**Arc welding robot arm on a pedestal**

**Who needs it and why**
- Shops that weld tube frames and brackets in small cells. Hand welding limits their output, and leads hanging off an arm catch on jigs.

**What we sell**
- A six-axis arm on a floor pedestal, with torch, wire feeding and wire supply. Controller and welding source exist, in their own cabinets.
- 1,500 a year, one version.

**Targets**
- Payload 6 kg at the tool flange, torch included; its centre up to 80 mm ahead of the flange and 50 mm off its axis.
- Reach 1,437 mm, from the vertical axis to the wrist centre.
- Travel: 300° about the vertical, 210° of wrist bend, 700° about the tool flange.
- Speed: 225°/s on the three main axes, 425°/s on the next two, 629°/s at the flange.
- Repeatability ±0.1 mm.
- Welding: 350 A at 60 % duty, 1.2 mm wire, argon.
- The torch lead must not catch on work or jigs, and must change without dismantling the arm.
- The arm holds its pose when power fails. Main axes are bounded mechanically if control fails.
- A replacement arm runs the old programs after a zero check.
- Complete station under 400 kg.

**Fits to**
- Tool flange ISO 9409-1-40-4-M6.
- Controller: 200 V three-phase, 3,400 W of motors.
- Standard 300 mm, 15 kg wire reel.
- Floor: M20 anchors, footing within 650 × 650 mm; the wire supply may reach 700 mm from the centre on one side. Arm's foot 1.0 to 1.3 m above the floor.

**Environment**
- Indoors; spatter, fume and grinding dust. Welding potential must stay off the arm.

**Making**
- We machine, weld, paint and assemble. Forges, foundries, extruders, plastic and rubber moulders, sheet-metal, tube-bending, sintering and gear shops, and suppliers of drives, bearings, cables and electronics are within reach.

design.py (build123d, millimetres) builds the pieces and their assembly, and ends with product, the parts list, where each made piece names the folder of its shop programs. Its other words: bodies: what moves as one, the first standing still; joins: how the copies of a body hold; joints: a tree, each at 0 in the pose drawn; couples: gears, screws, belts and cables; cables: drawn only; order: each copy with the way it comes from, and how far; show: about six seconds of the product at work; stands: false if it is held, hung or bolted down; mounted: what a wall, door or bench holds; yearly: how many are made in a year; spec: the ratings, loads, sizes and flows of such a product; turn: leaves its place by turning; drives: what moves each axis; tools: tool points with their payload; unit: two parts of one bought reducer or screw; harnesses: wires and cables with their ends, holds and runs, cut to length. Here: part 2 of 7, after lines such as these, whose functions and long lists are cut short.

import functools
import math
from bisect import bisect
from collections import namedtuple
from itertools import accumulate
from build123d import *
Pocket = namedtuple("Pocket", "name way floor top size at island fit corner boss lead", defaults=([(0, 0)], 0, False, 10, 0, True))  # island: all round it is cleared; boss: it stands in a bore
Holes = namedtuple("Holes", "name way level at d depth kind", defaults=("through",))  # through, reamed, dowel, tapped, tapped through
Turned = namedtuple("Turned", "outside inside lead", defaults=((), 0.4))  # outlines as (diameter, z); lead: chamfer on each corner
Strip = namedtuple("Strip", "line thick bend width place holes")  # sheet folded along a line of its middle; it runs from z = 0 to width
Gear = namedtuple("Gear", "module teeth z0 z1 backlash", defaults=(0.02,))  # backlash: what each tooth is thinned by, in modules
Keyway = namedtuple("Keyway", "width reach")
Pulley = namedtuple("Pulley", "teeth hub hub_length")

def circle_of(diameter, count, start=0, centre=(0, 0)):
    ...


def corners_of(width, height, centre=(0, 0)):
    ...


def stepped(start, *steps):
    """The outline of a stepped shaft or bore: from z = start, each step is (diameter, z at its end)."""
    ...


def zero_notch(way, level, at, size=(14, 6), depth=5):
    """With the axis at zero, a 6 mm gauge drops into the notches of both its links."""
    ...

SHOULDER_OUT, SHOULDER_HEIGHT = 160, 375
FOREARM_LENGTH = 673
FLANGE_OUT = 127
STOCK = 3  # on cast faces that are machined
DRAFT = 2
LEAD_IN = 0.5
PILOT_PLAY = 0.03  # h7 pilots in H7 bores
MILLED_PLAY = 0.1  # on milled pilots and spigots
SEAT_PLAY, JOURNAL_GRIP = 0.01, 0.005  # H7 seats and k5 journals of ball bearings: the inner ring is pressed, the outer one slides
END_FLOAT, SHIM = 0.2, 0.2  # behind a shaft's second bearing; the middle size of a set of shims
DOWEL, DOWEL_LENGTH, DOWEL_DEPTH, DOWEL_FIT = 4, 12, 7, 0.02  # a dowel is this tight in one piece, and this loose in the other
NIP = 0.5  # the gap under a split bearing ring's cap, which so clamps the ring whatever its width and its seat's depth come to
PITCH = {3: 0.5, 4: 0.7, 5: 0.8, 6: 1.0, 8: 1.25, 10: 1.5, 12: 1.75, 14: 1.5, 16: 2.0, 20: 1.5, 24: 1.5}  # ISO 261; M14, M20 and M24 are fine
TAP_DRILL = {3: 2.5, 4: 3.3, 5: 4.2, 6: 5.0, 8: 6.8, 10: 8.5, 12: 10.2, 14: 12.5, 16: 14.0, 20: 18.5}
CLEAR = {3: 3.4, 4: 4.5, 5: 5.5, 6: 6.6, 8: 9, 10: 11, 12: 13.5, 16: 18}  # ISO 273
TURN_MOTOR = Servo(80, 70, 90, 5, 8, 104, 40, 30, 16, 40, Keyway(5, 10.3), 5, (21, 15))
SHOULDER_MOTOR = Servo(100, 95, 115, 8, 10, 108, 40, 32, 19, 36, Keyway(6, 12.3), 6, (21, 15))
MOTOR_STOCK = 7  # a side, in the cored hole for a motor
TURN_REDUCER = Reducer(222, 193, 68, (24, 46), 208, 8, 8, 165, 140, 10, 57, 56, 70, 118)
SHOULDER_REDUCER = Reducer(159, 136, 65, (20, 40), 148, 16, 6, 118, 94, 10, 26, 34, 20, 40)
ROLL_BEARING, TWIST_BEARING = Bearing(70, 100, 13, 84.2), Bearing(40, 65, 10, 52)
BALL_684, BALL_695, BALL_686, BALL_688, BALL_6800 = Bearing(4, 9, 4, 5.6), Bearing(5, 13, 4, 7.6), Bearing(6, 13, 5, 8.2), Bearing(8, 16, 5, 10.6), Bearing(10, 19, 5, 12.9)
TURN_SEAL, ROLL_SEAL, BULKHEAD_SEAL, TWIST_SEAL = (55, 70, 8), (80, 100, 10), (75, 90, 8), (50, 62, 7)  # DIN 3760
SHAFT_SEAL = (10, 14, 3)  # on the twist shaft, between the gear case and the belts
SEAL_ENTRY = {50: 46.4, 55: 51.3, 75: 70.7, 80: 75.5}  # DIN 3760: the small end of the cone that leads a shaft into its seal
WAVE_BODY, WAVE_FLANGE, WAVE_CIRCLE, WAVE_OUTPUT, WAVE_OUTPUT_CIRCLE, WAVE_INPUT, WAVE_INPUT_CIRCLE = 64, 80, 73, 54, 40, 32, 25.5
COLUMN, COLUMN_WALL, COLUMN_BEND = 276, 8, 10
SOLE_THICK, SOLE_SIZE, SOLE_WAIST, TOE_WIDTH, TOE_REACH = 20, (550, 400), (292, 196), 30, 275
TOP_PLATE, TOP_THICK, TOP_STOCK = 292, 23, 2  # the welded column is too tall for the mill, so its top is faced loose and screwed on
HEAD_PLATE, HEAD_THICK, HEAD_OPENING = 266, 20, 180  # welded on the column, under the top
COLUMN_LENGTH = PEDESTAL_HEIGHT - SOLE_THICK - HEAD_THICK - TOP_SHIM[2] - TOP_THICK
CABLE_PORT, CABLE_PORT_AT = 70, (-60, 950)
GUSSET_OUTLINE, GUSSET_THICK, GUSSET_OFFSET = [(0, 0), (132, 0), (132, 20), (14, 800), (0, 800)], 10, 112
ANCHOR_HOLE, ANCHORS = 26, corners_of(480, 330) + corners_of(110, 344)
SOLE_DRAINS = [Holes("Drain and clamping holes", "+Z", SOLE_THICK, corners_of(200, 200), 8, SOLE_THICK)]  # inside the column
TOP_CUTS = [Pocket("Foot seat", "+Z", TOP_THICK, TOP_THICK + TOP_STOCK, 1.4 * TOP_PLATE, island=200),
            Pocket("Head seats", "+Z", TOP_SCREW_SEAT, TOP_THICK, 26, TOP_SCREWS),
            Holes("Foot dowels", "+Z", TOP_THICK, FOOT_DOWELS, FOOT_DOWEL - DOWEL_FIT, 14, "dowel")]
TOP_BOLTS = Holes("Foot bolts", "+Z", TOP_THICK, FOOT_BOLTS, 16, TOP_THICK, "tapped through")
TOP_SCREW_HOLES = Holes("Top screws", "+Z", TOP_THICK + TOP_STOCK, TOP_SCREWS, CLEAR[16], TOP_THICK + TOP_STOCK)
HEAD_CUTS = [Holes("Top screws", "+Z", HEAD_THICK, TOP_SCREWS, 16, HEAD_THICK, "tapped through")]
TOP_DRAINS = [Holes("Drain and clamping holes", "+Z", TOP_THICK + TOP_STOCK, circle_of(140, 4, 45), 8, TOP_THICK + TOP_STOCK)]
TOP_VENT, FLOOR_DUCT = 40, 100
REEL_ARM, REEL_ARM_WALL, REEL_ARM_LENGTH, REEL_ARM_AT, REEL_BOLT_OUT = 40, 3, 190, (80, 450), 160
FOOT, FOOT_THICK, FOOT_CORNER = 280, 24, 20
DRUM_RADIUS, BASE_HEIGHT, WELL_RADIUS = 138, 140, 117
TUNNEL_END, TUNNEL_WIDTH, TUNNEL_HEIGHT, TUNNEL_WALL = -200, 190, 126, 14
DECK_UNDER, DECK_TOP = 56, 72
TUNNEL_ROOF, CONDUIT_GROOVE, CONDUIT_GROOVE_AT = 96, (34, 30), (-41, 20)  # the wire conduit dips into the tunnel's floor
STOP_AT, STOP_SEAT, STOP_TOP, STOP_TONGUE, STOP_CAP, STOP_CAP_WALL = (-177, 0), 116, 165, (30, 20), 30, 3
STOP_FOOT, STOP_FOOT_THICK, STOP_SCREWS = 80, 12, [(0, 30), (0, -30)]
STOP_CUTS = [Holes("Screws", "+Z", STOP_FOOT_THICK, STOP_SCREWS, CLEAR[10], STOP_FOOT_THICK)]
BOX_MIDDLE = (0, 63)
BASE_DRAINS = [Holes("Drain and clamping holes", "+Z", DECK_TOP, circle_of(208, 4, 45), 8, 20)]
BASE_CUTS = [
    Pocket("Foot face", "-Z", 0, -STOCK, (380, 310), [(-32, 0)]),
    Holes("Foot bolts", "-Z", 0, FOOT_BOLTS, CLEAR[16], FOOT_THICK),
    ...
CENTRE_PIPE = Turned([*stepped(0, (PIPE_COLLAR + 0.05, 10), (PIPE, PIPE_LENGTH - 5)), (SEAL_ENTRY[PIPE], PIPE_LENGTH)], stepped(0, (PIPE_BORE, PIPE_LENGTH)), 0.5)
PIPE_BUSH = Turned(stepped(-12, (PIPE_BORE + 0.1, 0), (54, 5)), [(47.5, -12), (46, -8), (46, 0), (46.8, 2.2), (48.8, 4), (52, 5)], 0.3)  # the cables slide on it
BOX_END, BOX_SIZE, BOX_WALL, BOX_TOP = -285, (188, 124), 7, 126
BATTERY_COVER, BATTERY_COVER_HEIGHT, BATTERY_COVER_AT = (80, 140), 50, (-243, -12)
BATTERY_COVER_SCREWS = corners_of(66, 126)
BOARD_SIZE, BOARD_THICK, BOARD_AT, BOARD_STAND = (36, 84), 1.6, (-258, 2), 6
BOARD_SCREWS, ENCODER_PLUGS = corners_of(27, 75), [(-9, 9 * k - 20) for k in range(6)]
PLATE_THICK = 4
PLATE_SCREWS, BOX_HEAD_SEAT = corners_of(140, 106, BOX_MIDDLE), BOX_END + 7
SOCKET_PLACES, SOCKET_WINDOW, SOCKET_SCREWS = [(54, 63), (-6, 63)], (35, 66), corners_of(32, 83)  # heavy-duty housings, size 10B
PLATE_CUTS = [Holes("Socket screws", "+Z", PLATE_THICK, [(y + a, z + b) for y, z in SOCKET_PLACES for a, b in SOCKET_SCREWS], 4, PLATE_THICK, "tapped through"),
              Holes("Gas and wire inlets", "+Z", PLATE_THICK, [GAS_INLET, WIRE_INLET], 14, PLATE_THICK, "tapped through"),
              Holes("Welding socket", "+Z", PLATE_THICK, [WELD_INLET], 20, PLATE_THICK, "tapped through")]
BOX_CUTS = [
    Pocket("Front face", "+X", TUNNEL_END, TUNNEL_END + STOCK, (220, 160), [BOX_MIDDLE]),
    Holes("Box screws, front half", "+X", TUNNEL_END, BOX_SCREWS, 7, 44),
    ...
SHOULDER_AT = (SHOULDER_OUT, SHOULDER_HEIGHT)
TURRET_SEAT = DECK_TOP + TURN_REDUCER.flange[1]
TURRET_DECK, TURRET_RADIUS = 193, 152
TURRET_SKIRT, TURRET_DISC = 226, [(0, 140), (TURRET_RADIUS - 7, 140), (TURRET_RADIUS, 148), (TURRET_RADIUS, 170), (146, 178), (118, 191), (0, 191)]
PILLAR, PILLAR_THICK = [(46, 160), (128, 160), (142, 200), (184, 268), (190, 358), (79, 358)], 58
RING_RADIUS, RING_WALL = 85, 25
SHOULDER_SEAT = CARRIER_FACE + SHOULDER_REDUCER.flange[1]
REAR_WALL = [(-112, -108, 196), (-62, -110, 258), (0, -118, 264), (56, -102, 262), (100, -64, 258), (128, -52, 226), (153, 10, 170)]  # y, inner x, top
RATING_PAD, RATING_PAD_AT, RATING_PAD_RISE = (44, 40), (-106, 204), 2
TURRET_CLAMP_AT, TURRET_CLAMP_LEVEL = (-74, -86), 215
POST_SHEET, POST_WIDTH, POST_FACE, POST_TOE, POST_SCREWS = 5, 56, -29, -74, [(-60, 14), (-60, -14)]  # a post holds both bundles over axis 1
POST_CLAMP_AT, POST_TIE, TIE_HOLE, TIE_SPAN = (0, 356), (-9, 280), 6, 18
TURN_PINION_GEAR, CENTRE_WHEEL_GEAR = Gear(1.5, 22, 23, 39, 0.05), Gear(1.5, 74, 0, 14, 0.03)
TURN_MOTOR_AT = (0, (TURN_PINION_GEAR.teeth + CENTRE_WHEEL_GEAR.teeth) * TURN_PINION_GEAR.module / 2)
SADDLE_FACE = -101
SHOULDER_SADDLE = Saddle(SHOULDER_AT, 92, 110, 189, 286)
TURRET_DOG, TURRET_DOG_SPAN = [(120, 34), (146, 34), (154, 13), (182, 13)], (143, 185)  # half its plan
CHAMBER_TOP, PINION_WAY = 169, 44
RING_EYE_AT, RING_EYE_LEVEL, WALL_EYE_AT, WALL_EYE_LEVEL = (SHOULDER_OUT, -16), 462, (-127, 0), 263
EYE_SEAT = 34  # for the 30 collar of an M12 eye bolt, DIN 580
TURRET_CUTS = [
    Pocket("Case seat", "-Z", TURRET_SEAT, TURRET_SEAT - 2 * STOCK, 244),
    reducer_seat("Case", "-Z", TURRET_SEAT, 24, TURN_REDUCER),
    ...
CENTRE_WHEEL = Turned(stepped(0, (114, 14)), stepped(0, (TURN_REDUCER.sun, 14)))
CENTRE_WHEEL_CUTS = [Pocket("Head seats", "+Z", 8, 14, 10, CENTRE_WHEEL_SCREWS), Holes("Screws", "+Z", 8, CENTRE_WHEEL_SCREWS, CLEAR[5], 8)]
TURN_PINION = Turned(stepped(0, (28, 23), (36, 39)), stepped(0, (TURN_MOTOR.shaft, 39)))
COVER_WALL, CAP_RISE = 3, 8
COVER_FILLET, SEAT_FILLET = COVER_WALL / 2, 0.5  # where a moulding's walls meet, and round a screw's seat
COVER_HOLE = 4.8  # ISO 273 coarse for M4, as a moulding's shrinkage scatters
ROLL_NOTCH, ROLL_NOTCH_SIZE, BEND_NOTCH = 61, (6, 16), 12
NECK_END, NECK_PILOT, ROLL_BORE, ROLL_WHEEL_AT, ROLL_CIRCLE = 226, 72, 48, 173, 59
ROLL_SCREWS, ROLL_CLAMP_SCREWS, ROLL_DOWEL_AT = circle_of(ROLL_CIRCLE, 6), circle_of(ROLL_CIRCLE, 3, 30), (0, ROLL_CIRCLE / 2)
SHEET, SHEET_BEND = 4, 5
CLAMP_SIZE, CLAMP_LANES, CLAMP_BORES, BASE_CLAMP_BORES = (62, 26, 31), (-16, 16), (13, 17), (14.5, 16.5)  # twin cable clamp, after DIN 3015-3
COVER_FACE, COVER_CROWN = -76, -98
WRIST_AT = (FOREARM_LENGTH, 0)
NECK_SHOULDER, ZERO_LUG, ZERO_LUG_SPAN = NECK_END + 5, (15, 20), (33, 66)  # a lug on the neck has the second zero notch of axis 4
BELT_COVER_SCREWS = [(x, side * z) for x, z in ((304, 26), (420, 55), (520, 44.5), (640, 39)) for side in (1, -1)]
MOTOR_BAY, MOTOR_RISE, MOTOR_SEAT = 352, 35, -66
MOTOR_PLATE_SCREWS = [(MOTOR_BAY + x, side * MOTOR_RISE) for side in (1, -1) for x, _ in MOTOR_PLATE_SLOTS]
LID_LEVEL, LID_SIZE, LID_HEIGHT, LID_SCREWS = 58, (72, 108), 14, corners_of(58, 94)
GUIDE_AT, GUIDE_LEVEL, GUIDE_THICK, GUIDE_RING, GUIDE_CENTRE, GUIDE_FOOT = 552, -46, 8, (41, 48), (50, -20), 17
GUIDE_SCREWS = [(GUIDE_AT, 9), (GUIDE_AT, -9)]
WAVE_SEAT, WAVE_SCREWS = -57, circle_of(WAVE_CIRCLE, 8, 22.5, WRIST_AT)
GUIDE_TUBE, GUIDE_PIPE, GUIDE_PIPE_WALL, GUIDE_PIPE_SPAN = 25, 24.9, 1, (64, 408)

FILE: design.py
FOREARM_CUTS = [
    Pocket("Cover face", "-Y", COVER_FACE, COVER_FACE - STOCK, (450, 160), [(507, 0)]),
    Pocket("Motor plate seat", "-Y", MOTOR_SEAT, COVER_FACE, (78, 114), [(MOTOR_BAY, 0)], corner=6),
    Pocket("Motor window", "-Y", MOTOR_SEAT + 18, MOTOR_SEAT, (46, 113), [(MOTOR_BAY, 0)], corner=6),
    Holes("Motor plate screws", "-Y", MOTOR_SEAT, MOTOR_PLATE_SCREWS, 4, 10, "tapped"),
    Holes("Cover screws", "-Y", COVER_FACE, BELT_COVER_SCREWS, 4, 9, "tapped"),
    Pocket("Lid face", "+Y", LID_LEVEL, LID_LEVEL + STOCK, (100, 136), [(MOTOR_BAY, 0)]),
    Holes("Lid screws", "+Y", LID_LEVEL, [(MOTOR_BAY + x, z) for x, z in LID_SCREWS], 4, 9, "tapped"),
    Pocket("Guide seat", "+Y", GUIDE_LEVEL, GUIDE_LEVEL + STOCK, (24, 50), [(GUIDE_AT, 0)]),
    Holes("Guide screws", "+Y", GUIDE_LEVEL, GUIDE_SCREWS, 3, 9, "tapped"),
    Pocket("Reducer seat", "+Y", WAVE_SEAT, WAVE_SEAT + 8, (120, 96), [(FOREARM_LENGTH + 18, 0)], corner=42),
    zero_notch("+Y", WAVE_SEAT, (FOREARM_LENGTH + BEND_NOTCH, 45), (6, 14), 4),
    Pocket("Reducer bore", "+Y", WAVE_SEAT - 13, WAVE_SEAT, WAVE_BODY, [WRIST_AT], fit=True),
    Holes("Reducer screws", "+Y", WAVE_SEAT, WAVE_SCREWS, 3, 7, "tapped"),
    Pocket("Neck face", "-X", NECK_END, NECK_END - STOCK, 90),
    Pocket("Neck pilot", "-X", NECK_SHOULDER, NECK_END, 2 * ZERO_LUG_SPAN[1] + 6, island=NECK_PILOT - MILLED_PLAY, fit=True),
    zero_notch("-X", NECK_SHOULDER, (0, ROLL_NOTCH), ROLL_NOTCH_SIZE),
    Holes("Neck screws", "-X", NECK_END, ROLL_SCREWS, 5, 13, "tapped"),
    Holes("Neck dowel", "-X", NECK_END, [ROLL_DOWEL_AT], DOWEL + DOWEL_FIT, 7, "dowel"),
    Holes("Guide pipe seat", "-X", 384, [(0, 0)], GUIDE_TUBE, 16, "reamed")]

# ---------------------------------------------------------------- wrist belts, round-tooth 3 mm
BELT_PITCH, BELT_WIDTH, BELT_BACK, BELT_LAND, BELT_TOOTH, PULLEY_WIDTH = 3, 6, 0.8, 0.38, 1.1, 9
BEND_DRIVER, BEND_PULLEY, BEND_BELT, BEND_BELT_LEVEL = Pulley(30, 18, 8), Pulley(40, 0, 0), 250, -77
TWIST_DRIVER, TWIST_PULLEY, TWIST_BELT, TWIST_BELT_LEVEL = Pulley(18, 18, 11), Pulley(60, 0, 0), 255, -87


def pitch_radius(pulley):
    return pulley.teeth * BELT_PITCH / (2 * math.pi)


def belt_centres(teeth, small, large):
    r1, r2, centres = pitch_radius(small), pitch_radius(large), teeth * BELT_PITCH / 2
    for _ in range(8):
        a = math.asin((r2 - r1) / centres)
        centres = (teeth * BELT_PITCH - r1 * (math.pi - 2 * a) - r2 * (math.pi + 2 * a)) / (2 * math.cos(a))
    return centres


BEND_CENTRES, TWIST_CENTRES = belt_centres(BEND_BELT, BEND_DRIVER, BEND_PULLEY), belt_centres(TWIST_BELT, TWIST_DRIVER, TWIST_PULLEY)
BEND_MOTOR_AT = (FOREARM_LENGTH - math.sqrt(BEND_CENTRES ** 2 - MOTOR_RISE ** 2), MOTOR_RISE)
TWIST_MOTOR_AT = (FOREARM_LENGTH - math.sqrt(TWIST_CENTRES ** 2 - MOTOR_RISE ** 2), -MOTOR_RISE)

# ---------------------------------------------------------------- wrist
TWIST_SHAFT_GEAR, IDLER_GEAR, TWIST_WHEEL_GEAR = Gear(1, 18, 0, 7, 0.04), Gear(1, 32, 6, 13, 0.05), Gear(1, 54, 0, 7)
BEVEL_MODULE, BEVEL_PINION, BEVEL_RING, BEVEL_FACE, BEVEL_BACKLASH = 1, 18, 54, 7, 0.01
IDLER_AT = ((TWIST_SHAFT_GEAR.teeth + IDLER_GEAR.teeth) / 2, 0)
BEVEL_AT = (IDLER_AT[0] + (IDLER_GEAR.teeth + TWIST_WHEEL_GEAR.teeth) / 2, 0)
CASE_INNER, CASE_FLOOR, GEAR_LEVEL, CASE_FACE, PLATE_OUTER = -18, -28, -30, -38, -46
CASE_RADII = (35, 39)
TWIST_RADIUS, TWIST_REAR, TWIST_FRONT, TWIST_BEARING_AT = 41, 68, 108, 100
TOOL_FACE, TOOL_CIRCLE, TOOL_BORE, TOOL_PIN = 50, 40, 25, 6  # ISO 9409-1-40-4-M6
ISLAND, ISLAND_FACE, SLEEVE_AT, SLEEVE_BORE = 36, 79, 72, 21.2  # a boss inside the bevel ring carries the pinion's bearing and the sleeve
SWIVEL_REAR, SWIVEL_SQUARE, SWIVEL_CORNER, SWIVEL_CORE = 66, 18, 6, 14
TWIST_NIPPLE_AT, TWIST_NIPPLE_LEVEL, PLATE_RIM, PLATE_RIM_HEIGHT = (86, 0), 39.5, 66, 2
IDLER_BEARING_AT, BEVEL_BEARING_AT = 24, 14.5  # from the wrist's middle
SEAL_BOSS, SEAL_BOSS_FACE, SEAL_TRACK = 18, PLATE_OUTER - 1, SHAFT_SEAL[0] - 0.03  # the bearing slides over the seal's track
CASE_SCREWS = [(-29.5, 0), (0, 30.5), (0, -30.5), (48, 31), (48, -31)]
CASE_END_SCREWS, CASE_DOWELS = [(88, 28), (88, -28)], [(24, 29), (24, -29)]
WAVE_OUTPUT_SCREWS = circle_of(WAVE_OUTPUT_CIRCLE, 8, 22.5)
CAP_SCREWS, BEVEL_SCREWS, TOOL_SCREWS = circle_of(73, 8, 22.5), circle_of(32.5, 6), circle_of(TOOL_CIRCLE, 4, 45)
WRIST_CUTS = [
    Pocket("Plate face", "-Y", CASE_FACE, CASE_FACE - 4, (180, 110), [(38, 0)]),
    Pocket("Wheel room", "-Y", CASE_FLOOR, CASE_FACE, 59, [BEVEL_AT]),
    Pocket("Idler room", "-Y", CASE_FLOOR, CASE_FACE, 38, [IDLER_AT]),
    Pocket("Pinion room", "-Y", CASE_FLOOR, CASE_FACE, 26),
    Pocket("Grease window", "-Y", CASE_FLOOR + 4, CASE_FACE, (26, 26), [(85, 0)], corner=6),
    Pocket("Bevel pinion room", "-Y", -BEVEL_BEARING_AT - BALL_695.width, CASE_FLOOR, 23, [BEVEL_AT]),
    Pocket("Idler bearing seat", "-Y", END_FLOAT - IDLER_BEARING_AT, CASE_FLOOR, BALL_684.outer + SEAT_PLAY, [IDLER_AT], fit=True),
    Pocket("Idler relief", "-Y", 0.6 - IDLER_BEARING_AT, END_FLOAT - IDLER_BEARING_AT, 7, [IDLER_AT]),
    Pocket("Bevel bearing seat", "-Y", END_FLOAT - BEVEL_BEARING_AT, -BEVEL_BEARING_AT - BALL_695.width, BALL_695.outer + SEAT_PLAY, [BEVEL_AT], fit=True),
    Pocket("Bevel relief", "-Y", 0.5 - BEVEL_BEARING_AT, END_FLOAT - BEVEL_BEARING_AT, 10, [BEVEL_AT]),
    Holes("Grease outlet", "-Y", CASE_FLOOR, [(0, 0)], 6, 10, "tapped through"),
    Holes("Case screws", "-Y", CASE_FACE, CASE_SCREWS, CLEAR[3], 21),
    Holes("End screws", "-Y", CASE_FACE, CASE_END_SCREWS, 3, 8, "tapped"),
    Holes("Dowels", "-Y", CASE_FACE, CASE_DOWELS, DOWEL + DOWEL_FIT, 7, "dowel"),
    Pocket("Head seats", "+Y", CASE_INNER - 6, CASE_INNER + 1, 6.5, CASE_SCREWS),
    Pocket("Nipple seat", "+Y", TWIST_NIPPLE_LEVEL, TWIST_RADIUS + 1, 12, [TWIST_NIPPLE_AT]),
    Holes("Grease way", "+Y", TWIST_NIPPLE_LEVEL, [TWIST_NIPPLE_AT], 6, 11, "tapped through"),
    Pocket("Front face", "+X", TWIST_FRONT - NIP, TWIST_FRONT + STOCK, 100),
    Pocket("Bearing seat", "+X", TWIST_BEARING_AT, TWIST_FRONT - NIP, TWIST_BEARING.outer, fit=True),
    Pocket("Sleeve seat", "+X", SLEEVE_AT, ISLAND_FACE, TOOL_BORE, fit=True),
    Pocket("Swivel square", "+X", TWIST_REAR - 1, SLEEVE_AT, (SWIVEL_SQUARE + 0.3, SWIVEL_SQUARE + 0.3), corner=SWIVEL_CORNER + 0.15),
    Holes("Cap screws", "+X", TWIST_FRONT - NIP, CAP_SCREWS, 3, 7, "tapped")]
WRIST_PLATE_CUTS = [
    Pocket("Twist shaft bearing seat", "+Y", CASE_FACE - BALL_6800.width, CASE_FACE, BALL_6800.outer + SEAT_PLAY, fit=True),
    Pocket("Shaft seal seat", "+Y", SEAL_BOSS_FACE - 0.5, CASE_FACE - BALL_6800.width, SHAFT_SEAL[1], fit=True),
    Pocket("Idler bearing seat", "+Y", CASE_FACE - BALL_684.width, CASE_FACE, BALL_684.outer + SEAT_PLAY, [IDLER_AT], fit=True),
    Pocket("Idler relief", "+Y", CASE_FACE - 4.5, CASE_FACE - BALL_684.width, 7, [IDLER_AT]),
    Pocket("Bevel bearing seat", "+Y", CASE_FACE - BALL_686.width - SHIM, CASE_FACE, BALL_686.outer + SEAT_PLAY, [BEVEL_AT], fit=True),
    Pocket("Bevel relief", "+Y", CASE_FACE - 5.7, CASE_FACE - BALL_686.width - SHIM, 10, [BEVEL_AT]),
    Pocket("Head seats", "+Y", CASE_FACE - 3.5, CASE_FACE, 6.5, WAVE_OUTPUT_SCREWS),
    Holes("Reducer and end screws", "+Y", CASE_FACE, WAVE_OUTPUT_SCREWS + CASE_END_SCREWS, CLEAR[3], 8),
    Holes("Case screws", "+Y", CASE_FACE, CASE_SCREWS, 3, 8 + PLATE_RIM_HEIGHT, "tapped through"),
    Holes("Dowels", "+Y", CASE_FACE, CASE_DOWELS, DOWEL - DOWEL_FIT, 8, "reamed"),
    Pocket("Outer face", "-Y", PLATE_OUTER, PLATE_OUTER - PLATE_RIM_HEIGHT, 240, island=PLATE_RIM),
    Pocket("Seal boss", "-Y", SEAL_BOSS_FACE, PLATE_OUTER - PLATE_RIM_HEIGHT, SEAL_BOSS + 6),
    Pocket("Reducer pilot", "-Y", PLATE_OUTER + 1, PLATE_OUTER - PLATE_RIM_HEIGHT, WAVE_OUTPUT, fit=True, boss=SEAL_BOSS),
    zero_notch("-Y", PLATE_OUTER, (BEND_NOTCH, 40), (6, 14), 2.5),
    Pocket("End head seats", "-Y", PLATE_OUTER + 3, PLATE_OUTER, 6.5, CASE_END_SCREWS)]
TWIST_SHAFT = Turned([*stepped(0, (20, 7), (12.5, 8), (BALL_6800.bore + JOURNAL_GRIP, 13)), *stepped(13.5, (SEAL_TRACK, 18)), *stepped(19.5, (9.6, 46.5), (BALL_688.bore, 57.2))], lead=0.3)
TWIST_SHAFT_CUTS = [Holes("End screw", "+Z", 57.2, [(0, 0)], 3, 9, "tapped"), Pocket("Flat", "+X", 3, 4, (20, 12), [(0, 58)], corner=3)]
IDLER = Turned(stepped(0, (BALL_684.bore + JOURNAL_GRIP, 4), (5.5, 6), (34, 13), (5.5, 13.9), (BALL_684.bore + JOURNAL_GRIP, 18)), lead=0.2)
BEVEL_SEAT, BEVEL_KEY, BEVEL_KEY_LENGTH, BEVEL_KEY_AT = 10, Keyway(3, 6.4), 6, (3.2, 34)  # DIN 6885
TWIST_WHEEL = Turned(stepped(0, (56, 7)), stepped(0, (BEVEL_SEAT, 7)), 0.3)
TWIST_CAP = Turned([(82, 0), (82, 7), (76, 12)], stepped(0, (TWIST_BEARING.outer, 2), (55, 5), (TWIST_SEAL[1], 12)))
TWIST_CAP_CUTS = [Pocket("Head seats", "+Z", 6, 12, 6.5, CAP_SCREWS), Holes("Screws", "+Z", 6, CAP_SCREWS, CLEAR[3], 6), zero_notch("+Z", 12, (40, 0), depth=3)]
FLANGE_REAR, FLANGE_RING, FLANGE_RING_AT, TOOL_PIN_AT = 96, 24, 15.5, (TOOL_CIRCLE / 2, 0)
FLANGE_LENGTH = FLANGE_OUT - FLANGE_REAR
TOOL_FLANGE = Turned([*stepped(0, (TWIST_BEARING.bore, 14)), (SEAL_ENTRY[TOOL_FACE], 14), *stepped(18, (TOOL_FACE, FLANGE_LENGTH))], stepped(0, (TOOL_BORE, FLANGE_LENGTH)), 0.5)
TOOL_FLANGE_CUTS = [Holes("Tool screws", "+Z", FLANGE_LENGTH, TOOL_SCREWS, 6, 9, "tapped"), Holes("Tool pin", "+Z", FLANGE_LENGTH, [TOOL_PIN_AT], TOOL_PIN + 0.01, 7, "dowel"),
                    Holes("Bevel ring screws", "-Z", 0, BEVEL_SCREWS, 3, 9, "tapped")]
SLEEVE_TRACK = TOOL_BORE - 0.3  # the sleeve shuts the gears' grease in, and keeps the welding current off the wrist
WRIST_SLEEVE = Turned([*stepped(0, (TOOL_BORE + 0.08, 7)), *stepped(8, (SLEEVE_TRACK, 45)), (22.6, 48)], stepped(0, (SLEEVE_BORE, 48)), 0.3)
FLANGE_GROOVE = SLEEVE_TRACK + 2 * 1.7  # for an O-ring that turns on the sleeve

# ---------------------------------------------------------------- torch; heights count from the tool flange's face
ADAPTER, ADAPTER_THICK, ADAPTER_SEAT, TOOL_WASHER = 63, 16, 5.5, (6.4, 12, 1.6)
MOUNT_SCREWS, MOUNT_DOWELS, MOUNT_FLANGE = circle_of(52, 4, 18), [(0, 20), (0, -21.5)], 23  # the dowels fit one way only
INSULATING_FLANGE = Turned(stepped(-3, (ADAPTER, ADAPTER_THICK)), stepped(-3, (TOOL_FACE + PILOT_PLAY, 0), (22, ADAPTER_THICK)), 0.5)
INSULATING_FLANGE_CUTS = [Pocket("Head seats", "+Z", ADAPTER_SEAT, ADAPTER_THICK, 13, TOOL_SCREWS), Holes("Screws", "+Z", ADAPTER_SEAT, TOOL_SCREWS, CLEAR[6], ADAPTER_SEAT),
                          Holes("Mount screws", "+Z", ADAPTER_THICK, MOUNT_SCREWS, 5, 10.5, "tapped"), Holes("Mount dowels", "+Z", ADAPTER_THICK, MOUNT_DOWELS, DOWEL - DOWEL_FIT, 7, "dowel"),
                          Holes("Tool pin", "-Z", 0, [TOOL_PIN_AT], TOOL_PIN - DOWEL_FIT, 6, "dowel"), zero_notch("-Z", -3, (35, 0))]
MOUNT_LENGTH, MOUNT_THREAD, MOUNT_BORE, CONTACT_SOCKET, SWIVEL_NOSE, SWIVEL_FRONT = 62, 24, 30, 25, 18, 27
NECK, NECK_START, NECK_STRAIGHT, NECK_RADIUS, NECK_ANGLE, NECK_TAIL = 16, 29, 200, 80, 35, 66
NECK_LINING, CONDUCTOR, CONDUCTOR_BORE, CONDUCTOR_THREAD = 14.4, 12, 7.5, 8  # a dead steel tube, insulation, and the copper that carries the current
NECK_CONE, NECK_COLLAR, NECK_KEY, NECK_RING_AT = (40, 46), (21, 49), Keyway(4, 11), 33  # the body screws the keyed cone into its socket
TIP_SEAT, GAS_PORTS_AT, NOZZLE_THREAD, NOZZLE_AT, LINER = 26, 13, 20, -22, (2, 4.5)
TORCH_BODY = Turned([*stepped(NECK_COLLAR[1], (21, 51), (MOUNT_THREAD, 60), (21.5, MOUNT_LENGTH + 1), (38, 112)), (26, 166)], stepped(NECK_COLLAR[1], (NECK + 0.05, 166)), 0.8)
DIFFUSER = Turned(stepped(0, (16, 10), (14, TIP_SEAT)), stepped(0, (CONDUCTOR, 9), (7, TIP_SEAT - 10), (6, TIP_SEAT)), 0.2)
CONTACT_TIP = Turned([*stepped(-8, (6, -1.5), (4.8, 0), (8, 28)), (5, 37)], [(3, -8), (1.3, -6.5), (1.3, 37)], 0.3)  # M6 x 45 for 1.2 mm wire
INSULATOR = Turned(stepped(-6, (18.2, 9)), stepped(-6, (CONDUCTOR + 0.1, 0), (16.1, 9)), 0.3)
NOZZLE = Turned([(25, 0), (25, 62), (18, 84)], [*stepped(0, (NOZZLE_THREAD, 60)), (15, 66), (15, 84)], 0.3)


# ================================================================ sculpted bodies
def section(x, y0, y1, z0, z1, n, mid, slope, side, roof):
    """The outline across X at x: y0 to y1 wide at height mid, z0 to z1 high. n: 2 an ellipse, 3 full, 6 nearly square; (above, below) if they differ. Both halves lean in from mid by slope, the draft; their crowns fall to both sides by roof."""
    y, half, edges = (y0 + y1) / 2, (y1 - y0) / 2, []
    for high, power in zip((z1 - mid, z0 - mid), n if isinstance(n, tuple) else (n, n)):
        if abs(high) < 1e-6:
            edges.append(Edge.make_line((x, y1, mid), (x, y0, mid)))
            continue
        lean = min(slope * abs(high), 0.6 * half)
        turns = [k * math.pi / 400 for k in range(401)]
        rise = [abs(math.sin(t)) ** (2 / power) if 0 < k < 400 else 0 for k, t in enumerate(turns)]
        fine = [Vector(x, y + (half - lean * r) * math.copysign(abs(math.cos(t)) ** (2 / power), math.cos(t)), mid + high * r) for t, r in zip(turns, rise)]
        fine = [p - Vector(0, 0, math.copysign(roof * r * abs(p.Y - y), high)) for p, r in zip(fine, rise)]
        run = [0, *accumulate((b - a).length for a, b in zip(fine, fine[1:]))]
        spots = [(bisect(run, s := run[-1] * k / 12) - 1, s) for k in range(1, 12)]
        points = [fine[0], *(fine[i] + (fine[i + 1] - fine[i]) * ((s - run[i]) / (run[i + 1] - run[i])) for i, s in spots), fine[-1]]
        ways = [Vector(0, -lean, way * high).normalized() * (run[-1] / 12) for way in (1, -1)]
        edges.append(Edge.make_spline(points, ways, parameters=list(range(13)), scale=False))
    return Wire([edges[side < 0], Edge.make_line((x, y0, mid), (x, y1, mid))] if side else edges)


def rounded(s, depth, how):
    """Rows that close the end s over depth: a "dome", a barrel about "y" or "z" (which narrows at its tip, for draft), or "flat" with an edge of that radius."""
    x, y0, y1, z0, z1, n, mid = s
    y, out = (y0 + y1) / 2, []
    for f in (0.12, 0.2, 0.3, 0.4, 0.5, 0.6, 0.7, 0.8, 0.87, 0.93, 0.97, 0.99, 1):
        fy, fz = {"dome": (f, f), "y": (1, f), "z": (f, 1 - (1 - f) ** 4 * 1.3), "flat": (1, 1)}[how]
        edge = abs(depth) * (1 - f) * (how == "flat")
        out.append((x + depth * (1 - math.sqrt(1 - f * f)), y + (y0 - y) * fy + edge, y + (y1 - y) * fy - edge, mid + (z0 - mid) * fz + edge, mid + (z1 - mid) * fz - edge, n, mid))
    return out


def even(rows):
    """Rows at even steps, on curves that pass through the given ones and never overshoot them: a loft through uneven sections bulges."""
    flat = [(*r[:5], *(r[5] if isinstance(r[5], tuple) else (r[5], r[5])), r[6]) for r in rows]
    steps = [math.hypot(b[0] - a[0], max(abs(v - u) for u, v in zip(a[1:5], b[1:5]))) for a, b in zip(flat, flat[1:])]
    rates = [[(v - u) / h for u, v in zip(a, b)] for a, b, h in zip(flat, flat[1:], steps)]
    slopes = [rates[0], *([2 * p * q / (p + q) if p * q > 0 else 0 for p, q in zip(a, b)] for a, b in zip(rates, rates[1:])), rates[-1]]
    out, count = [], min(max(round(sum(steps) / 15), 20), 40)
    for i in range(count):
        s, k = i * sum(steps) / (count - 1), 0
        while k < len(steps) - 1 and s > steps[k]:
            s, k = s - steps[k], k + 1
        t, h = s / steps[k], steps[k]
        r = [(1 + 2 * t) * (1 - t) ** 2 * a + t * (1 - t) ** 2 * h * p + t * t * (3 - 2 * t) * b + t * t * (t - 1) * h * q for a, b, p, q in zip(flat[k], flat[k + 1], slopes[k], slopes[k + 1])]
        out.append((*r[:5], (r[5], r[6]), r[7]))
    return out


def laid(rows, wall, start, end, past):
    rows = [(*r[:5], r[5] if len(r) > 5 else 2.5, r[6] if len(r) > 6 else (r[3] + r[4]) / 2) for r in rows]
    if wall:
        slope = lambda k, i: (rows[min(k + 1, len(rows) - 1)][i] - rows[max(k - 1, 0)][i]) / (rows[min(k + 1, len(rows) - 1)][0] - rows[max(k - 1, 0)][0])
        rows = [(r[0], *(r[i] + wall * math.hypot(1, slope(k, i)) * (1 if i % 2 else -1) for i in range(1, 5)), *r[5:]) for k, r in enumerate(rows)]
    for way, how in ((1, start), (-1, end)):
        first, rest = (rows[0], rows[1:]) if way > 0 else (rows[-1], rows[-2::-1])
        first = (first[0] + way * (wall if how else -past * bool(wall)), *first[1:])
        rows = ((rounded(first, way * max(how[0] - wall, 1), how[1]) if how else [first]) + rest)[::way]
    return even(rows)


def body(rows, wall=0.0, start=None, end=None, side=0, past=1.0, draft=1.5, roof=0, at=Plane.XY):
    """A smooth solid along X through rows (x, y0, y1, z0, z1, n, mid); n and mid may be left off; mid = z0 (a flat bottom) is for solid bodies with square or dome ends only.
    start, end: (depth, "dome", "y", "z" or "flat") closes that end inside the first or last x, round or with an edge radius, and the next row lies further in than depth; None cuts it square and leaves it open.
    With wall: the room inside, which runs past an open end. side: 1 or -1 gives only what lies above or below mid; a room then reaches 1 past it, so that a half shell is the one less the other. at: where X, Y and Z lie."""
    rows = [(*r[:6], r[6] - side * bool(wall)) for r in laid(rows, wall, start, end, past)]
    near = [(rows[max(k - 1, 0)], rows[min(k + 1, len(rows) - 1)]) for k in range(len(rows))]
    steep = [min(math.hypot(1, max(abs(b[1] - a[1]), abs(b[2] - a[2])) / (b[0] - a[0])), 4) for a, b in near]
    return Solid.make_loft([at * section(*r, math.tan(math.radians(draft)) * s, side, math.tan(math.radians(roof))) for r, s in zip(rows, steep)])


# ================================================================ features
WAYS = {"+X": (1, 0, 0), "-X": (-1, 0, 0), "+Y": (0, 1, 0), "-Y": (0, -1, 0), "+Z": (0, 0, 1), "-Z": (0, 0, -1)}
UP = (Align.CENTER, Align.CENTER, Align.MIN)


def spot(way, level, at=(0, 0)):
    return {"X": (level, at[0], at[1]), "Y": (at[0], level, at[1]), "Z": (at[0], at[1], level)}[way[1]]


def facing(way, level=0, at=(0, 0), spin=0):
    """A place on the face that looks along way: its z is that way."""
    return Plane(spot(way, level, at), (0, 1, 0) if way[1] == "X" else (1, 0, 0), WAYS[way]).location * Rot(0, 0, spin)


def revolved(outline, place=Location()):
    """A solid of revolution from (radius, z) points."""
    with BuildPart() as solid:
        with BuildSketch(Plane.XZ):
            with BuildLine():
                Polyline(*[p for p, q in zip(outline, [*outline[1:], outline[0]]) if math.dist(p, q) > 1e-6], close=True)
            make_face()
        revolve(axis=Axis.Z)
    return solid.part.moved(place)


def rod(diameter, z0, z1, place=Location()):
    return Solid.make_cylinder(diameter / 2, abs(z1 - z0), Plane.XY.offset(min(z0, z1))).moved(place)


def pad(size, corner, height, place=Location(), draft=0, edge=0):
    """A block with rounded corners, drafted, with a radius round its top."""
    with BuildPart() as solid:
        with BuildSketch():
            if corner * 2 >= min(size):
                SlotOverall(max(size), min(size), rotation=90 * (size[1] > size[0]))
            elif corner:
                RectangleRounded(*size, corner)
            else:
                Rectangle(*size)
        extrude(amount=height, taper=draft)
        if edge:
            fillet(solid.faces().sort_by(Axis.Z)[-1].edges(), edge)
    return solid.part.moved(place)


def cheek(outline, corner, depth, edge, way, level=0, draft=DRAFT):
    """An (x, z) outline with rounded corners, raised along +Y or -Y with draft and a radius round its top."""
    with BuildPart() as solid:
        with BuildSketch() as shape:
            Polygon(*(outline if way == "-Y" else [(x, -z) for x, z in outline[::-1]]), align=None)
            fillet(shape.vertices(), corner)
        extrude(amount=depth, taper=draft)
        if edge:
            fillet(solid.faces().sort_by(Axis.Z)[-1].edges(), edge)
    return solid.part.moved(facing(way, level))


def saddle_rib(saddle, inner, face):
    """The saddle from an inner radius outward, raised with draft from y = 0 to that face."""
    with BuildPart() as rib:
        with BuildSketch() as arc:
            with BuildLine():
                arcs = [CenterArc(saddle.at, radius, saddle.start, saddle.end - saddle.start) for radius in (saddle.outer, inner)]
                for end in (0, 1):
                    Line(arcs[0] @ end, arcs[1] @ end)
            make_face()
            fillet(arc.vertices(), 5)
        extrude(amount=-face, taper=1.2)
    return rib.part.moved(facing("-Y"))


def stop_saddle(saddle, ring, seat):
    """A rib on the ring that carries a reducer; beyond the ring's seat it stands clear of the reducer's flange."""
    clear = revolved([(0, STOCK - seat), (saddle.inner, STOCK - seat), (saddle.inner + 1, 1 - SADDLE_FACE), (0, 1 - SADDLE_FACE)], facing("-Y", 0, saddle.at))
    return saddle_rib(saddle, ring - 12, SADDLE_FACE).cut(clear)


def creases(part):
    """The edges in which two faces meet at an angle, each with the difference of those faces' normals."""
    sides = {}
    for face in part.faces():
        for edge in face.edges():
            sides.setdefault(edge, []).append(face.normal_at(edge @ 0.5))
    return {edge: a - others[0] for edge, (a, *others) in sides.items() if others and a.dot(others[0]) < 0.97}


def inside_corners(part, *near):
    """The edges in which two faces meet hollow; with points, only the runs of edges nearest to them."""
    solid = part.solid()
    edges = [edge for edge, turn in creases(solid).items() if solid.is_inside(edge @ 0.5 + turn.normalized() * 0.3)]
    runs = [min(Wire.combine(edges, 0.001), key=lambda run: run.distance_to(at)) for at in near]
    return [edge for edge in edges if not near or any(run.distance_to(edge @ 0.5) < 0.001 for run in runs)]


def drilled_depth(holes):
    return holes.depth + (3 * PITCH[holes.d] if holes.kind == "tapped" else 1.5 if holes.kind == "dowel" else 0)


def pilot_drill(holes):
    if holes.kind.startswith("tapped"):
        return TAP_DRILL[holes.d]
    return holes.d if holes.kind == "through" else round(holes.d) - (0.2 if holes.d < 13 else 0.5)


def cutter(cut):
    """What one pocket or hole takes away, with its mouth or floor on z = 0."""
    if isinstance(cut, Holes):
        r, core, deep = cut.d / 2, pilot_drill(cut) / 2, drilled_depth(cut)
        if cut.kind in ("tapped", "dowel"):
            return revolved([(0, 0), (r, 0), (r, -cut.depth), (core, -cut.depth), (core, -deep), (0, -deep - 0.6 * core)])
        return rod(cut.d, 0, -cut.depth - 0.5)
    high = abs(cut.top - cut.floor)
    if isinstance(cut.size, tuple):
        return pad(cut.size, cut.corner, high + 0.01)
    r, inner, lead = cut.size / 2, cut.island / 2, LEAD_IN * cut.fit
    if cut.island:
        return revolved([(inner, 0), (r, 0), (r, high), (inner - lead, high), (inner, high - lead)])
    return revolved([(0, 0), (r, 0), (r, high - lead), (r + lead, high), (r + lead, high + 0.01), (0, high + 0.01)])


def machine(cuts):
    """Takes faces, seats and holes out of the part that is being built."""
    for cut in cuts:
        tool, level = cutter(cut), cut.level if isinstance(cut, Holes) else cut.floor
        add([tool.moved(facing(cut.way, level, at)) for at in cut.at], mode=Mode.SUBTRACT)


def turned_outline(shape):
    """The closed (radius, z) outline of a turned piece, outside first, with its square corners chamfered."""
    inside = shape.inside or [(0, shape.outside[0][1]), (0, shape.outside[-1][1])]
    points, outline = [Vector(d / 2, z) for d, z in [*shape.outside, *inside[::-1]]], []
    for before, here, after in zip([points[-1], *points], points, [*points[1:], points[0]]):
        a, b = here - before, after - here
        if here.X > 0 and a.normalized().cross(b.normalized()).Z > 0.99 and min(a.length, b.length) > 2.1 * shape.lead:
            outline += [here - a.normalized() * shape.lead, here + b.normalized() * shape.lead]
        else:
            outline.append(here)
    return [(round(p.X, 4), round(p.Y, 4)) for p in outline]


def half_tooth(module, teeth, radius, backlash):
    """Half the angle that a 20 degree involute tooth spans at a radius."""
    involute = lambda a: math.tan(a) - a
    base = module * teeth / 2 * math.cos(math.radians(20))
    return (math.pi / 2 - backlash) / teeth + involute(math.radians(20)) - involute(math.acos(min(1, base / radius)))


def tooth_gaps(gear):
    """The ring that hobbing takes off a blank; a tooth stands on +x."""
    pitch = gear.module * gear.teeth / 2
    root, tip, base = pitch - 1.25 * gear.module, pitch + 1.1 * gear.module, pitch * math.cos(math.radians(20))
    radii = [max(root, base) + (tip - max(root, base)) * k / 3 for k in range(4)]
    polar = lambda r, a: (r * math.cos(a), r * math.sin(a), gear.z0)
    edges = []
    for k in range(gear.teeth):
        middle, step = 2 * math.pi * k / gear.teeth, 2 * math.pi / gear.teeth
        rise, fall = ([polar(r, middle + side * half_tooth(gear.module, gear.teeth, r, gear.backlash)) for r in radii] for side in (-1, 1))
        foot = half_tooth(gear.module, gear.teeth, radii[0], gear.backlash)
        edges += [Edge.make_spline(rise), Edge.make_line(rise[-1], fall[-1]), Edge.make_spline(fall[::-1]),
                  Edge.make_three_point_arc(polar(root, middle + foot), polar(root, middle + step / 2), polar(root, middle + step - foot))]
        if base > root:
            edges += [Edge.make_line(polar(root, middle - foot), rise[0]), Edge.make_line(fall[0], polar(root, middle + foot))]
    rim = Wire.make_circle(tip + 1, Plane.XY.offset(gear.z0))
    return Solid.extrude(Face(rim, [Wire(edges)]), (0, 0, gear.z1 - gear.z0))


def key_slot(key, z0, z1):
    return Solid.make_box(key.reach, key.width, z1 - z0, Plane((0, -key.width / 2, z0)))


def turned_piece(shape, cuts=(), gear=None, key=None):
    with BuildPart() as piece:
        add(revolved(turned_outline(shape)))
        if gear:
            add(tooth_gaps(gear), mode=Mode.SUBTRACT)
        if key:
            add(key_slot(key, shape.outside[0][1], shape.outside[-1][1]), mode=Mode.SUBTRACT)
        machine(cuts)
    return piece.part


def bent_piece(strip):
    with BuildPart() as piece:
        with BuildSketch(Plane(strip.place)):
            with BuildLine():
                FilletPolyline(*strip.line, radius=strip.bend + strip.thick / 2)
            trace(line_width=strip.thick)
        extrude(amount=strip.width, dir=Plane(strip.place).z_dir)
        machine(strip.holes)
    return piece.part


Moulding = namedtuple("Moulding", "outer room screws")


def eased(room, radius=COVER_FILLET):
    """A cover's inside with a radius in every corner above its rim."""
    with BuildPart() as inside:
        add(room)
        fillet([edge for edge in creases(inside.part) if (edge @ 0.5).Z > radius], radius)
    return inside.part


def screw_notches(outer, room, screws, outward, height):
    """A cover's outside and inside, with a drafted notch from the rim to each screw's seat."""
    def notches(radius, floor):
        return [pad((2 * radius + 30 * abs(a), 2 * radius + 30 * abs(b)), radius, height, Pos(x + 15 * a, y + 15 * b, floor), -1) for (x, y), (a, b) in zip(screws, outward)]
    with BuildPart() as outside:
        add(outer)
        add(notches(4.1, COVER_WALL), mode=Mode.SUBTRACT)
        fillet(inside_corners(outside.part), SEAT_FILLET)
    return Moulding(outside.part, eased(room.cut(*notches(6.4, -1))), screws)


def moulded_piece(moulding):
    with BuildPart() as cover:
        add(moulding.outer)
        add(moulding.room, mode=Mode.SUBTRACT)
        with Locations(*moulding.screws):
            Cylinder(COVER_HOLE / 2, COVER_WALL, align=UP, mode=Mode.SUBTRACT)
    return cover.part


# ================================================================ pedestal
def make_pedestal_sole():
    with BuildPart() as sole:
        with BuildSketch() as plan:
            Rectangle(*SOLE_SIZE)
            with GridLocations(SOLE_SIZE[0], 0, 2, 1):
                Rectangle(SOLE_SIZE[0] - SOLE_WAIST[0], SOLE_WAIST[1], mode=Mode.SUBTRACT)
            with Locations((GUSSET_OFFSET, 0), (-GUSSET_OFFSET, 0)):
                Rectangle(TOE_WIDTH, 2 * TOE_REACH)
            fillet(plan.vertices(), 10)
            with Locations(*ANCHORS):
                Circle(ANCHOR_HOLE / 2, mode=Mode.SUBTRACT)
            Circle(FLOOR_DUCT / 2, mode=Mode.SUBTRACT)
        extrude(amount=SOLE_THICK)
        machine(SOLE_DRAINS)
    return sole.part


def column_strip():
    middle = (COLUMN - COLUMN_WALL) / 2
    return Strip([(-middle, 0), (-middle, -middle), (middle, -middle), (middle, 0)], COLUMN_WALL, COLUMN_BEND, COLUMN_LENGTH, Location(),
                 [Holes("Cable port", "-Y", -COLUMN / 2, [CABLE_PORT_AT], CABLE_PORT, COLUMN_WALL)])


def make_column_half():
    return bent_piece(column_strip())


def make_gusset():
    with BuildPart() as gusset:
        with BuildSketch():
            Polygon(*GUSSET_OUTLINE, align=None)
        extrude(amount=GUSSET_THICK)
    return gusset.part


def make_column_head():
    with BuildPart() as head:
        with BuildSketch():
            RectangleRounded(HEAD_PLATE, HEAD_PLATE, COLUMN_BEND + COLUMN_WALL - (COLUMN - HEAD_PLATE) / 2)
            Circle(HEAD_OPENING / 2, mode=Mode.SUBTRACT)
        extrude(amount=HEAD_THICK)
        machine(HEAD_CUTS)
    return head.part


def make_pedestal_top():
    with BuildPart() as top:
        with BuildSketch():
            RectangleRounded(TOP_PLATE, TOP_PLATE, 24)
            Circle(TOP_VENT / 2, mode=Mode.SUBTRACT)
        extrude(amount=TOP_THICK + TOP_STOCK)
        machine([*TOP_DRAINS, TOP_BOLTS, TOP_SCREW_HOLES, *TOP_CUTS])
    return top.part


def make_reel_arm():
    with BuildPart() as arm:
        with BuildSketch():
            RectangleRounded(REEL_ARM, REEL_ARM, 2 * REEL_ARM_WALL)
            offset(amount=-REEL_ARM_WALL, mode=Mode.SUBTRACT)
        extrude(amount=REEL_ARM_LENGTH)
        with Locations(facing("+X", REEL_ARM / 2, (0, REEL_BOLT_OUT))):
            Hole(CLEAR[12] / 2)
    return arm.part

# ================================================================ base
@functools.cache
def base_outside():
    tunnel = -TUNNEL_END + 5.5
    with BuildPart() as base:
        add(pad((FOOT, FOOT), FOOT_CORNER, FOOT_THICK + STOCK, Pos(0, 0, -STOCK), DRAFT, 3))
        add(revolved([(0, 10), (DRUM_RADIUS, 10), (DRUM_RADIUS - 4, BASE_HEIGHT + STOCK), (0, BASE_HEIGHT + STOCK)]))
        add(pad((tunnel, TUNNEL_WIDTH + 2), 8, TUNNEL_HEIGHT + STOCK, Pos(-tunnel / 2, 0, -STOCK), 1.2, 3))
        fillet(inside_corners(base.part, (DRUM_RADIUS, 0, FOOT_THICK), *[(-FOOT / 2, side * TUNNEL_WIDTH / 2, 0) for side in (1, -1)]), 6)
    return base.part


@functools.cache
def base_room():  # the reducer's well, the cable space under it and the tunnel to the connector box
    with BuildPart() as room:
        add(revolved([(0, -STOCK), (114, -STOCK), (112, 50), (109, DECK_UNDER - STOCK), (40, DECK_UNDER - STOCK), (29, 57), (29, DECK_TOP + 4), (92, DECK_TOP + 4),
                      (96, DECK_TOP), (WELL_RADIUS - 4, DECK_TOP), (WELL_RADIUS, DECK_TOP + 4), (WELL_RADIUS + 1, BASE_HEIGHT + STOCK), (0, BASE_HEIGHT + STOCK)]))
        add(pad((TUNNEL_WIDTH - 2 * TUNNEL_WALL - 6, TUNNEL_ROOF - TUNNEL_WALL), 22, 76, facing("+X", TUNNEL_END - 8, (0, (TUNNEL_ROOF + TUNNEL_WALL) / 2)), edge=6))
        add(pad(CONDUIT_GROOVE, 7, 112, facing("+X", TUNNEL_END - 8, CONDUIT_GROOVE_AT)))
        add(pad((110, 37), 8, 60, facing("+X", -150, (0, 33.5))))
    return room.part


def make_base():
    with BuildPart() as base:
        add(base_outside())
        add(base_room(), mode=Mode.SUBTRACT)
        machine(BASE_DRAINS + BASE_CUTS)
    return base.part


def make_centre_pipe():
    return turned_piece(CENTRE_PIPE)


def make_pipe_bush():
    return turned_piece(PIPE_BUSH)


def stop_block_outline():
    half = [(STOP_FOOT / 2, 0), (STOP_FOOT / 2, STOP_FOOT_THICK), (STOP_TONGUE[1] / 2, STOP_FOOT_THICK), (STOP_TONGUE[1] / 2, STOP_TOP - STOP_SEAT)]
    with BuildSketch(Plane(facing("+X", STOP_TONGUE[0] / 2))) as outline:
        Polygon(*half, *[(-y, z) for y, z in half[::-1]], align=None)
        roots = [corner for corner in outline.vertices() if (abs(corner.X), corner.Y) == half[2]]
        fillet([corner for corner in outline.vertices() if corner not in roots], 1.5)
        fillet(outline.vertices().sort_by_distance((0, STOP_FOOT_THICK))[:2], 8)
    return outline.sketch


def make_stop_block():  # its foot is let into the base; in a crash at full speed the tongue bends and spares the castings
    with BuildPart() as block:
        extrude(stop_block_outline(), -STOP_TONGUE[0])
        machine(STOP_CUTS)
    return block.part


@functools.cache
def box_outside():
    length, front = TUNNEL_END - BOX_END + 2 * STOCK, TUNNEL_END + STOCK
    with BuildPart() as box:
        add(pad(BOX_SIZE, 10, length, facing("-X", front, BOX_MIDDLE), 1.2))
        add(pad((BATTERY_COVER[1] + 6, 24), 4, length, facing("-X", front, (BATTERY_COVER_AT[1], BOX_TOP - 8)), 1.2))
    return box.part


@functools.cache
def box_room():
    with BuildPart() as room:
        with BuildSketch(Plane(facing("-X", TUNNEL_END + STOCK, (0, BOX_MIDDLE[1] - 2)))) as opening:
            Rectangle(BOX_SIZE[0] - 2 * BOX_WALL, BOX_SIZE[1] - 2 * BOX_WALL - 4)
            chamfer(opening.vertices(), 26)
            fillet(opening.vertices(), 8)
        extrude(amount=TUNNEL_END - BOX_END + 2 * STOCK, taper=1.2)
    return room.part


def make_connector_box():
    with BuildPart() as box:
        add(box_outside())
        add(box_room(), mode=Mode.SUBTRACT)
        machine(BOX_CUTS)
    return box.part


def make_connector_plate():
    with BuildPart() as plate:
        with BuildSketch():
            with Locations(BOX_MIDDLE):
                RectangleRounded(BOX_SIZE[0] - 4, BOX_SIZE[1] - 4, 8)
            with Locations(*PLATE_SCREWS):
                Circle(CLEAR[5] / 2, mode=Mode.SUBTRACT)
            with Locations(*SOCKET_PLACES):
                RectangleRounded(*SOCKET_WINDOW, 3, mode=Mode.SUBTRACT)
        extrude(amount=PLATE_THICK)
        machine(PLATE_CUTS)
    return plate.part


@functools.cache
def box_cover_moulding(size, height, edge, screws):
    inner = tuple(side - 2 * COVER_WALL for side in size)
    outer, room = pad(size, 9, height, draft=DRAFT, edge=edge), pad(inner, 9 - COVER_WALL, height - COVER_WALL, draft=DRAFT, edge=edge - COVER_WALL)
    return screw_notches(outer, room, screws, corners_of(2, 2), height)


def battery_cover_moulding():
    return box_cover_moulding(BATTERY_COVER, BATTERY_COVER_HEIGHT, 6, tuple(BATTERY_COVER_SCREWS))


def make_battery_cover():
    return moulded_piece(battery_cover_moulding())


def make_encoder_board():
    with BuildPart() as board:
        with BuildSketch():
            Rectangle(*BOARD_SIZE)
            with Locations(*BOARD_SCREWS):
                Circle(1.6, mode=Mode.SUBTRACT)
        extrude(amount=BOARD_THICK)
    return board.part


# ================================================================ turret
def drafted_slab(low, high, half=200):
    """The room between two heights, which narrows to both sides of a parting at y = 0."""
    lean = half * math.tan(math.radians(1.3))
    with BuildPart() as slab:
        with BuildSketch(Plane.YZ):
            Polygon((0, low), (half, low + lean), (half, high - lean), (0, high), (-half, high - lean), (-half, low + lean), align=None)
        extrude(amount=half, both=True)
    return slab.part


@functools.cache
def turret_outside():
    flank = [(TURRET_RADIUS - 1, 160), (TURRET_RADIUS - 12, 256)]
    with BuildPart() as wall:  # the rim rises behind the motors
        for y, inner, top in REAR_WALL:
            with BuildSketch(Plane.XZ.offset(-y)):
                Polygon((-170, 160), (inner + 4, 160), (inner, top - 5), (inner - 5, top), (-170, top), align=None)
        loft(ruled=True)
        for way, rear, depth in (("-Y", -120, 106), ("+Y", POST_TOE - 6, POST_WIDTH / 2 + 2)):  # blocks under the cable clamp and the post
            add(cheek([(rear, 160), (-44, 160), (-44, TURRET_CLAMP_LEVEL + 6), (rear, TURRET_CLAMP_LEVEL + 6)], 8, depth, 3, way))
        add(revolved([(0, 160), *flank, (TURRET_RADIUS - 22, 266), (0, 266)]), mode=Mode.INTERSECT)
    with BuildPart() as rating_pad:  # for the rating plate
        add(revolved([(r + rise, z) for rise, ends in ((RATING_PAD_RISE, flank), (-4, flank[::-1])) for r, z in ends]))
        add(cheek(corners_of(*RATING_PAD, RATING_PAD_AT), 6, 80, 0, "+Y", 60), mode=Mode.INTERSECT)
    with BuildPart() as dog:  # meets the stop block
        with BuildSketch(Plane.XY.offset(TURRET_DOG_SPAN[0])) as plan:
            Polygon(*[(x, -y) for x, y in TURRET_DOG], *TURRET_DOG[::-1], align=None)
            fillet(plan.vertices(), 6)
        extrude(amount=TURRET_DOG_SPAN[1] - TURRET_DOG_SPAN[0])
        add(drafted_slab(*TURRET_DOG_SPAN), mode=Mode.INTERSECT)
    with BuildPart() as turret:
        add([rod(TURRET_SKIRT, 110, 150) & drafted_slab(112.5, 160), revolved(TURRET_DISC) & drafted_slab(142, 190)])
        add([wall.part, dog.part, rating_pad.part])
        add(revolved([(0, 180), (14, 180), (14, WALL_EYE_LEVEL + 2), (0, WALL_EYE_LEVEL + 4)], Pos(*WALL_EYE_AT)))
        for way, depth in (("+Y", 118), ("-Y", 82)):  # deck for the turn motor and the pipe's seal
            add(cheek([(-54, 165), (60, 165), (60, TURRET_DECK + 7), (-54, TURRET_DECK + 7)], 6, depth, 3, way))
        add(cheek(PILLAR, 12, PILLAR_THICK, 6, "-Y"))
        add(cheek(PILLAR, 12, STOCK - 0.5, 2, "+Y"))
        add(revolved([(0, -STOCK), (RING_RADIUS - 1, -STOCK), (RING_RADIUS, 0), (RING_RADIUS - 2.6, STOCK - SHOULDER_SEAT), (0, STOCK - SHOULDER_SEAT)], facing("-Y", 0, SHOULDER_AT)))
        add(stop_saddle(SHOULDER_SADDLE, RING_RADIUS, SHOULDER_SEAT))
        add(cheek(corners_of(EYE_SEAT + 4, 20, (SHOULDER_OUT, RING_EYE_LEVEL + STOCK - 10)), 3, EYE_SEAT + 1, 0, "-Y", 1, 1.2))  # pad for the eye bolt
        for y, x, top in ((0, 112, 284), (50, 111, 236), (100, 110, 178)):  # rib from the pillar to the left rim
            with BuildSketch(Plane.XZ.offset(-y)) as rib:
                Polygon((204 - x, 160), (x, 160), (x, top), (204 - x, top), align=None)
                fillet(rib.vertices().group_by(Axis.Y)[-1], 5)
        loft(ruled=True)
    return turret.part


@functools.cache
def turret_rooms():  # the gear chambers of axes 1 and 2
    bore, top = TURN_REDUCER.body / 2 - STOCK, TURRET_DECK + 7
    with BuildPart() as lower:
        add(revolved([(0, TURRET_SEAT - 2 * STOCK), (bore, TURRET_SEAT - 2 * STOCK), (bore, CHAMBER_TOP - 3), (bore - 3, CHAMBER_TOP), (26, CHAMBER_TOP), (26, top), (0, top)]))
        add(rod(PINION_WAY, 160, top, Pos(*TURN_MOTOR_AT)))
    bore, pilot = SHOULDER_REDUCER.body / 2 - STOCK, SHOULDER_MOTOR.pilot / 2 - MOTOR_STOCK
    upper = revolved([(0, -STOCK), (pilot, -STOCK), (pilot, RING_WALL), (bore - 4, RING_WALL), (bore, RING_WALL + 4), (bore, STOCK - SHOULDER_SEAT), (0, STOCK - SHOULDER_SEAT)], facing("-Y", 0, SHOULDER_AT))
    return [lower.part, upper]


def make_turret():
    with BuildPart() as turret:
        add(turret_outside())
        add(turret_rooms(), mode=Mode.SUBTRACT)
        machine(TURRET_CUTS)
    return turret.part


def cable_post_strip():
    x, z = POST_FACE - POST_SHEET / 2, TURRET_CLAMP_LEVEL + POST_SHEET / 2
    ties = [(POST_TIE[0] + side * TIE_SPAN / 2, POST_TIE[1]) for side in (1, -1)]
    return Strip([(POST_TOE, z), (x, z), (x, POST_CLAMP_AT[1] + CLAMP_SIZE[1] / 2)], POST_SHEET, SHEET_BEND, POST_WIDTH, facing("-Y", POST_WIDTH / 2),
                 [Holes("Post screws", "+Z", TURRET_CLAMP_LEVEL + POST_SHEET, POST_SCREWS, CLEAR[6], POST_SHEET), Holes("Clamp screw", "+X", POST_FACE, [POST_CLAMP_AT], CLEAR[6], POST_SHEET),
                  Holes("Tie holes", "+X", POST_FACE, ties, TIE_HOLE, POST_SHEET)])


def make_cable_post():
    return bent_piece(cable_post_strip())


def make_centre_wheel():
    return turned_piece(CENTRE_WHEEL, CENTRE_WHEEL_CUTS, CENTRE_WHEEL_GEAR)


def make_turn_pinion():
    return turned_piece(TURN_PINION, gear=TURN_PINION_GEAR, key=TURN_MOTOR.key)
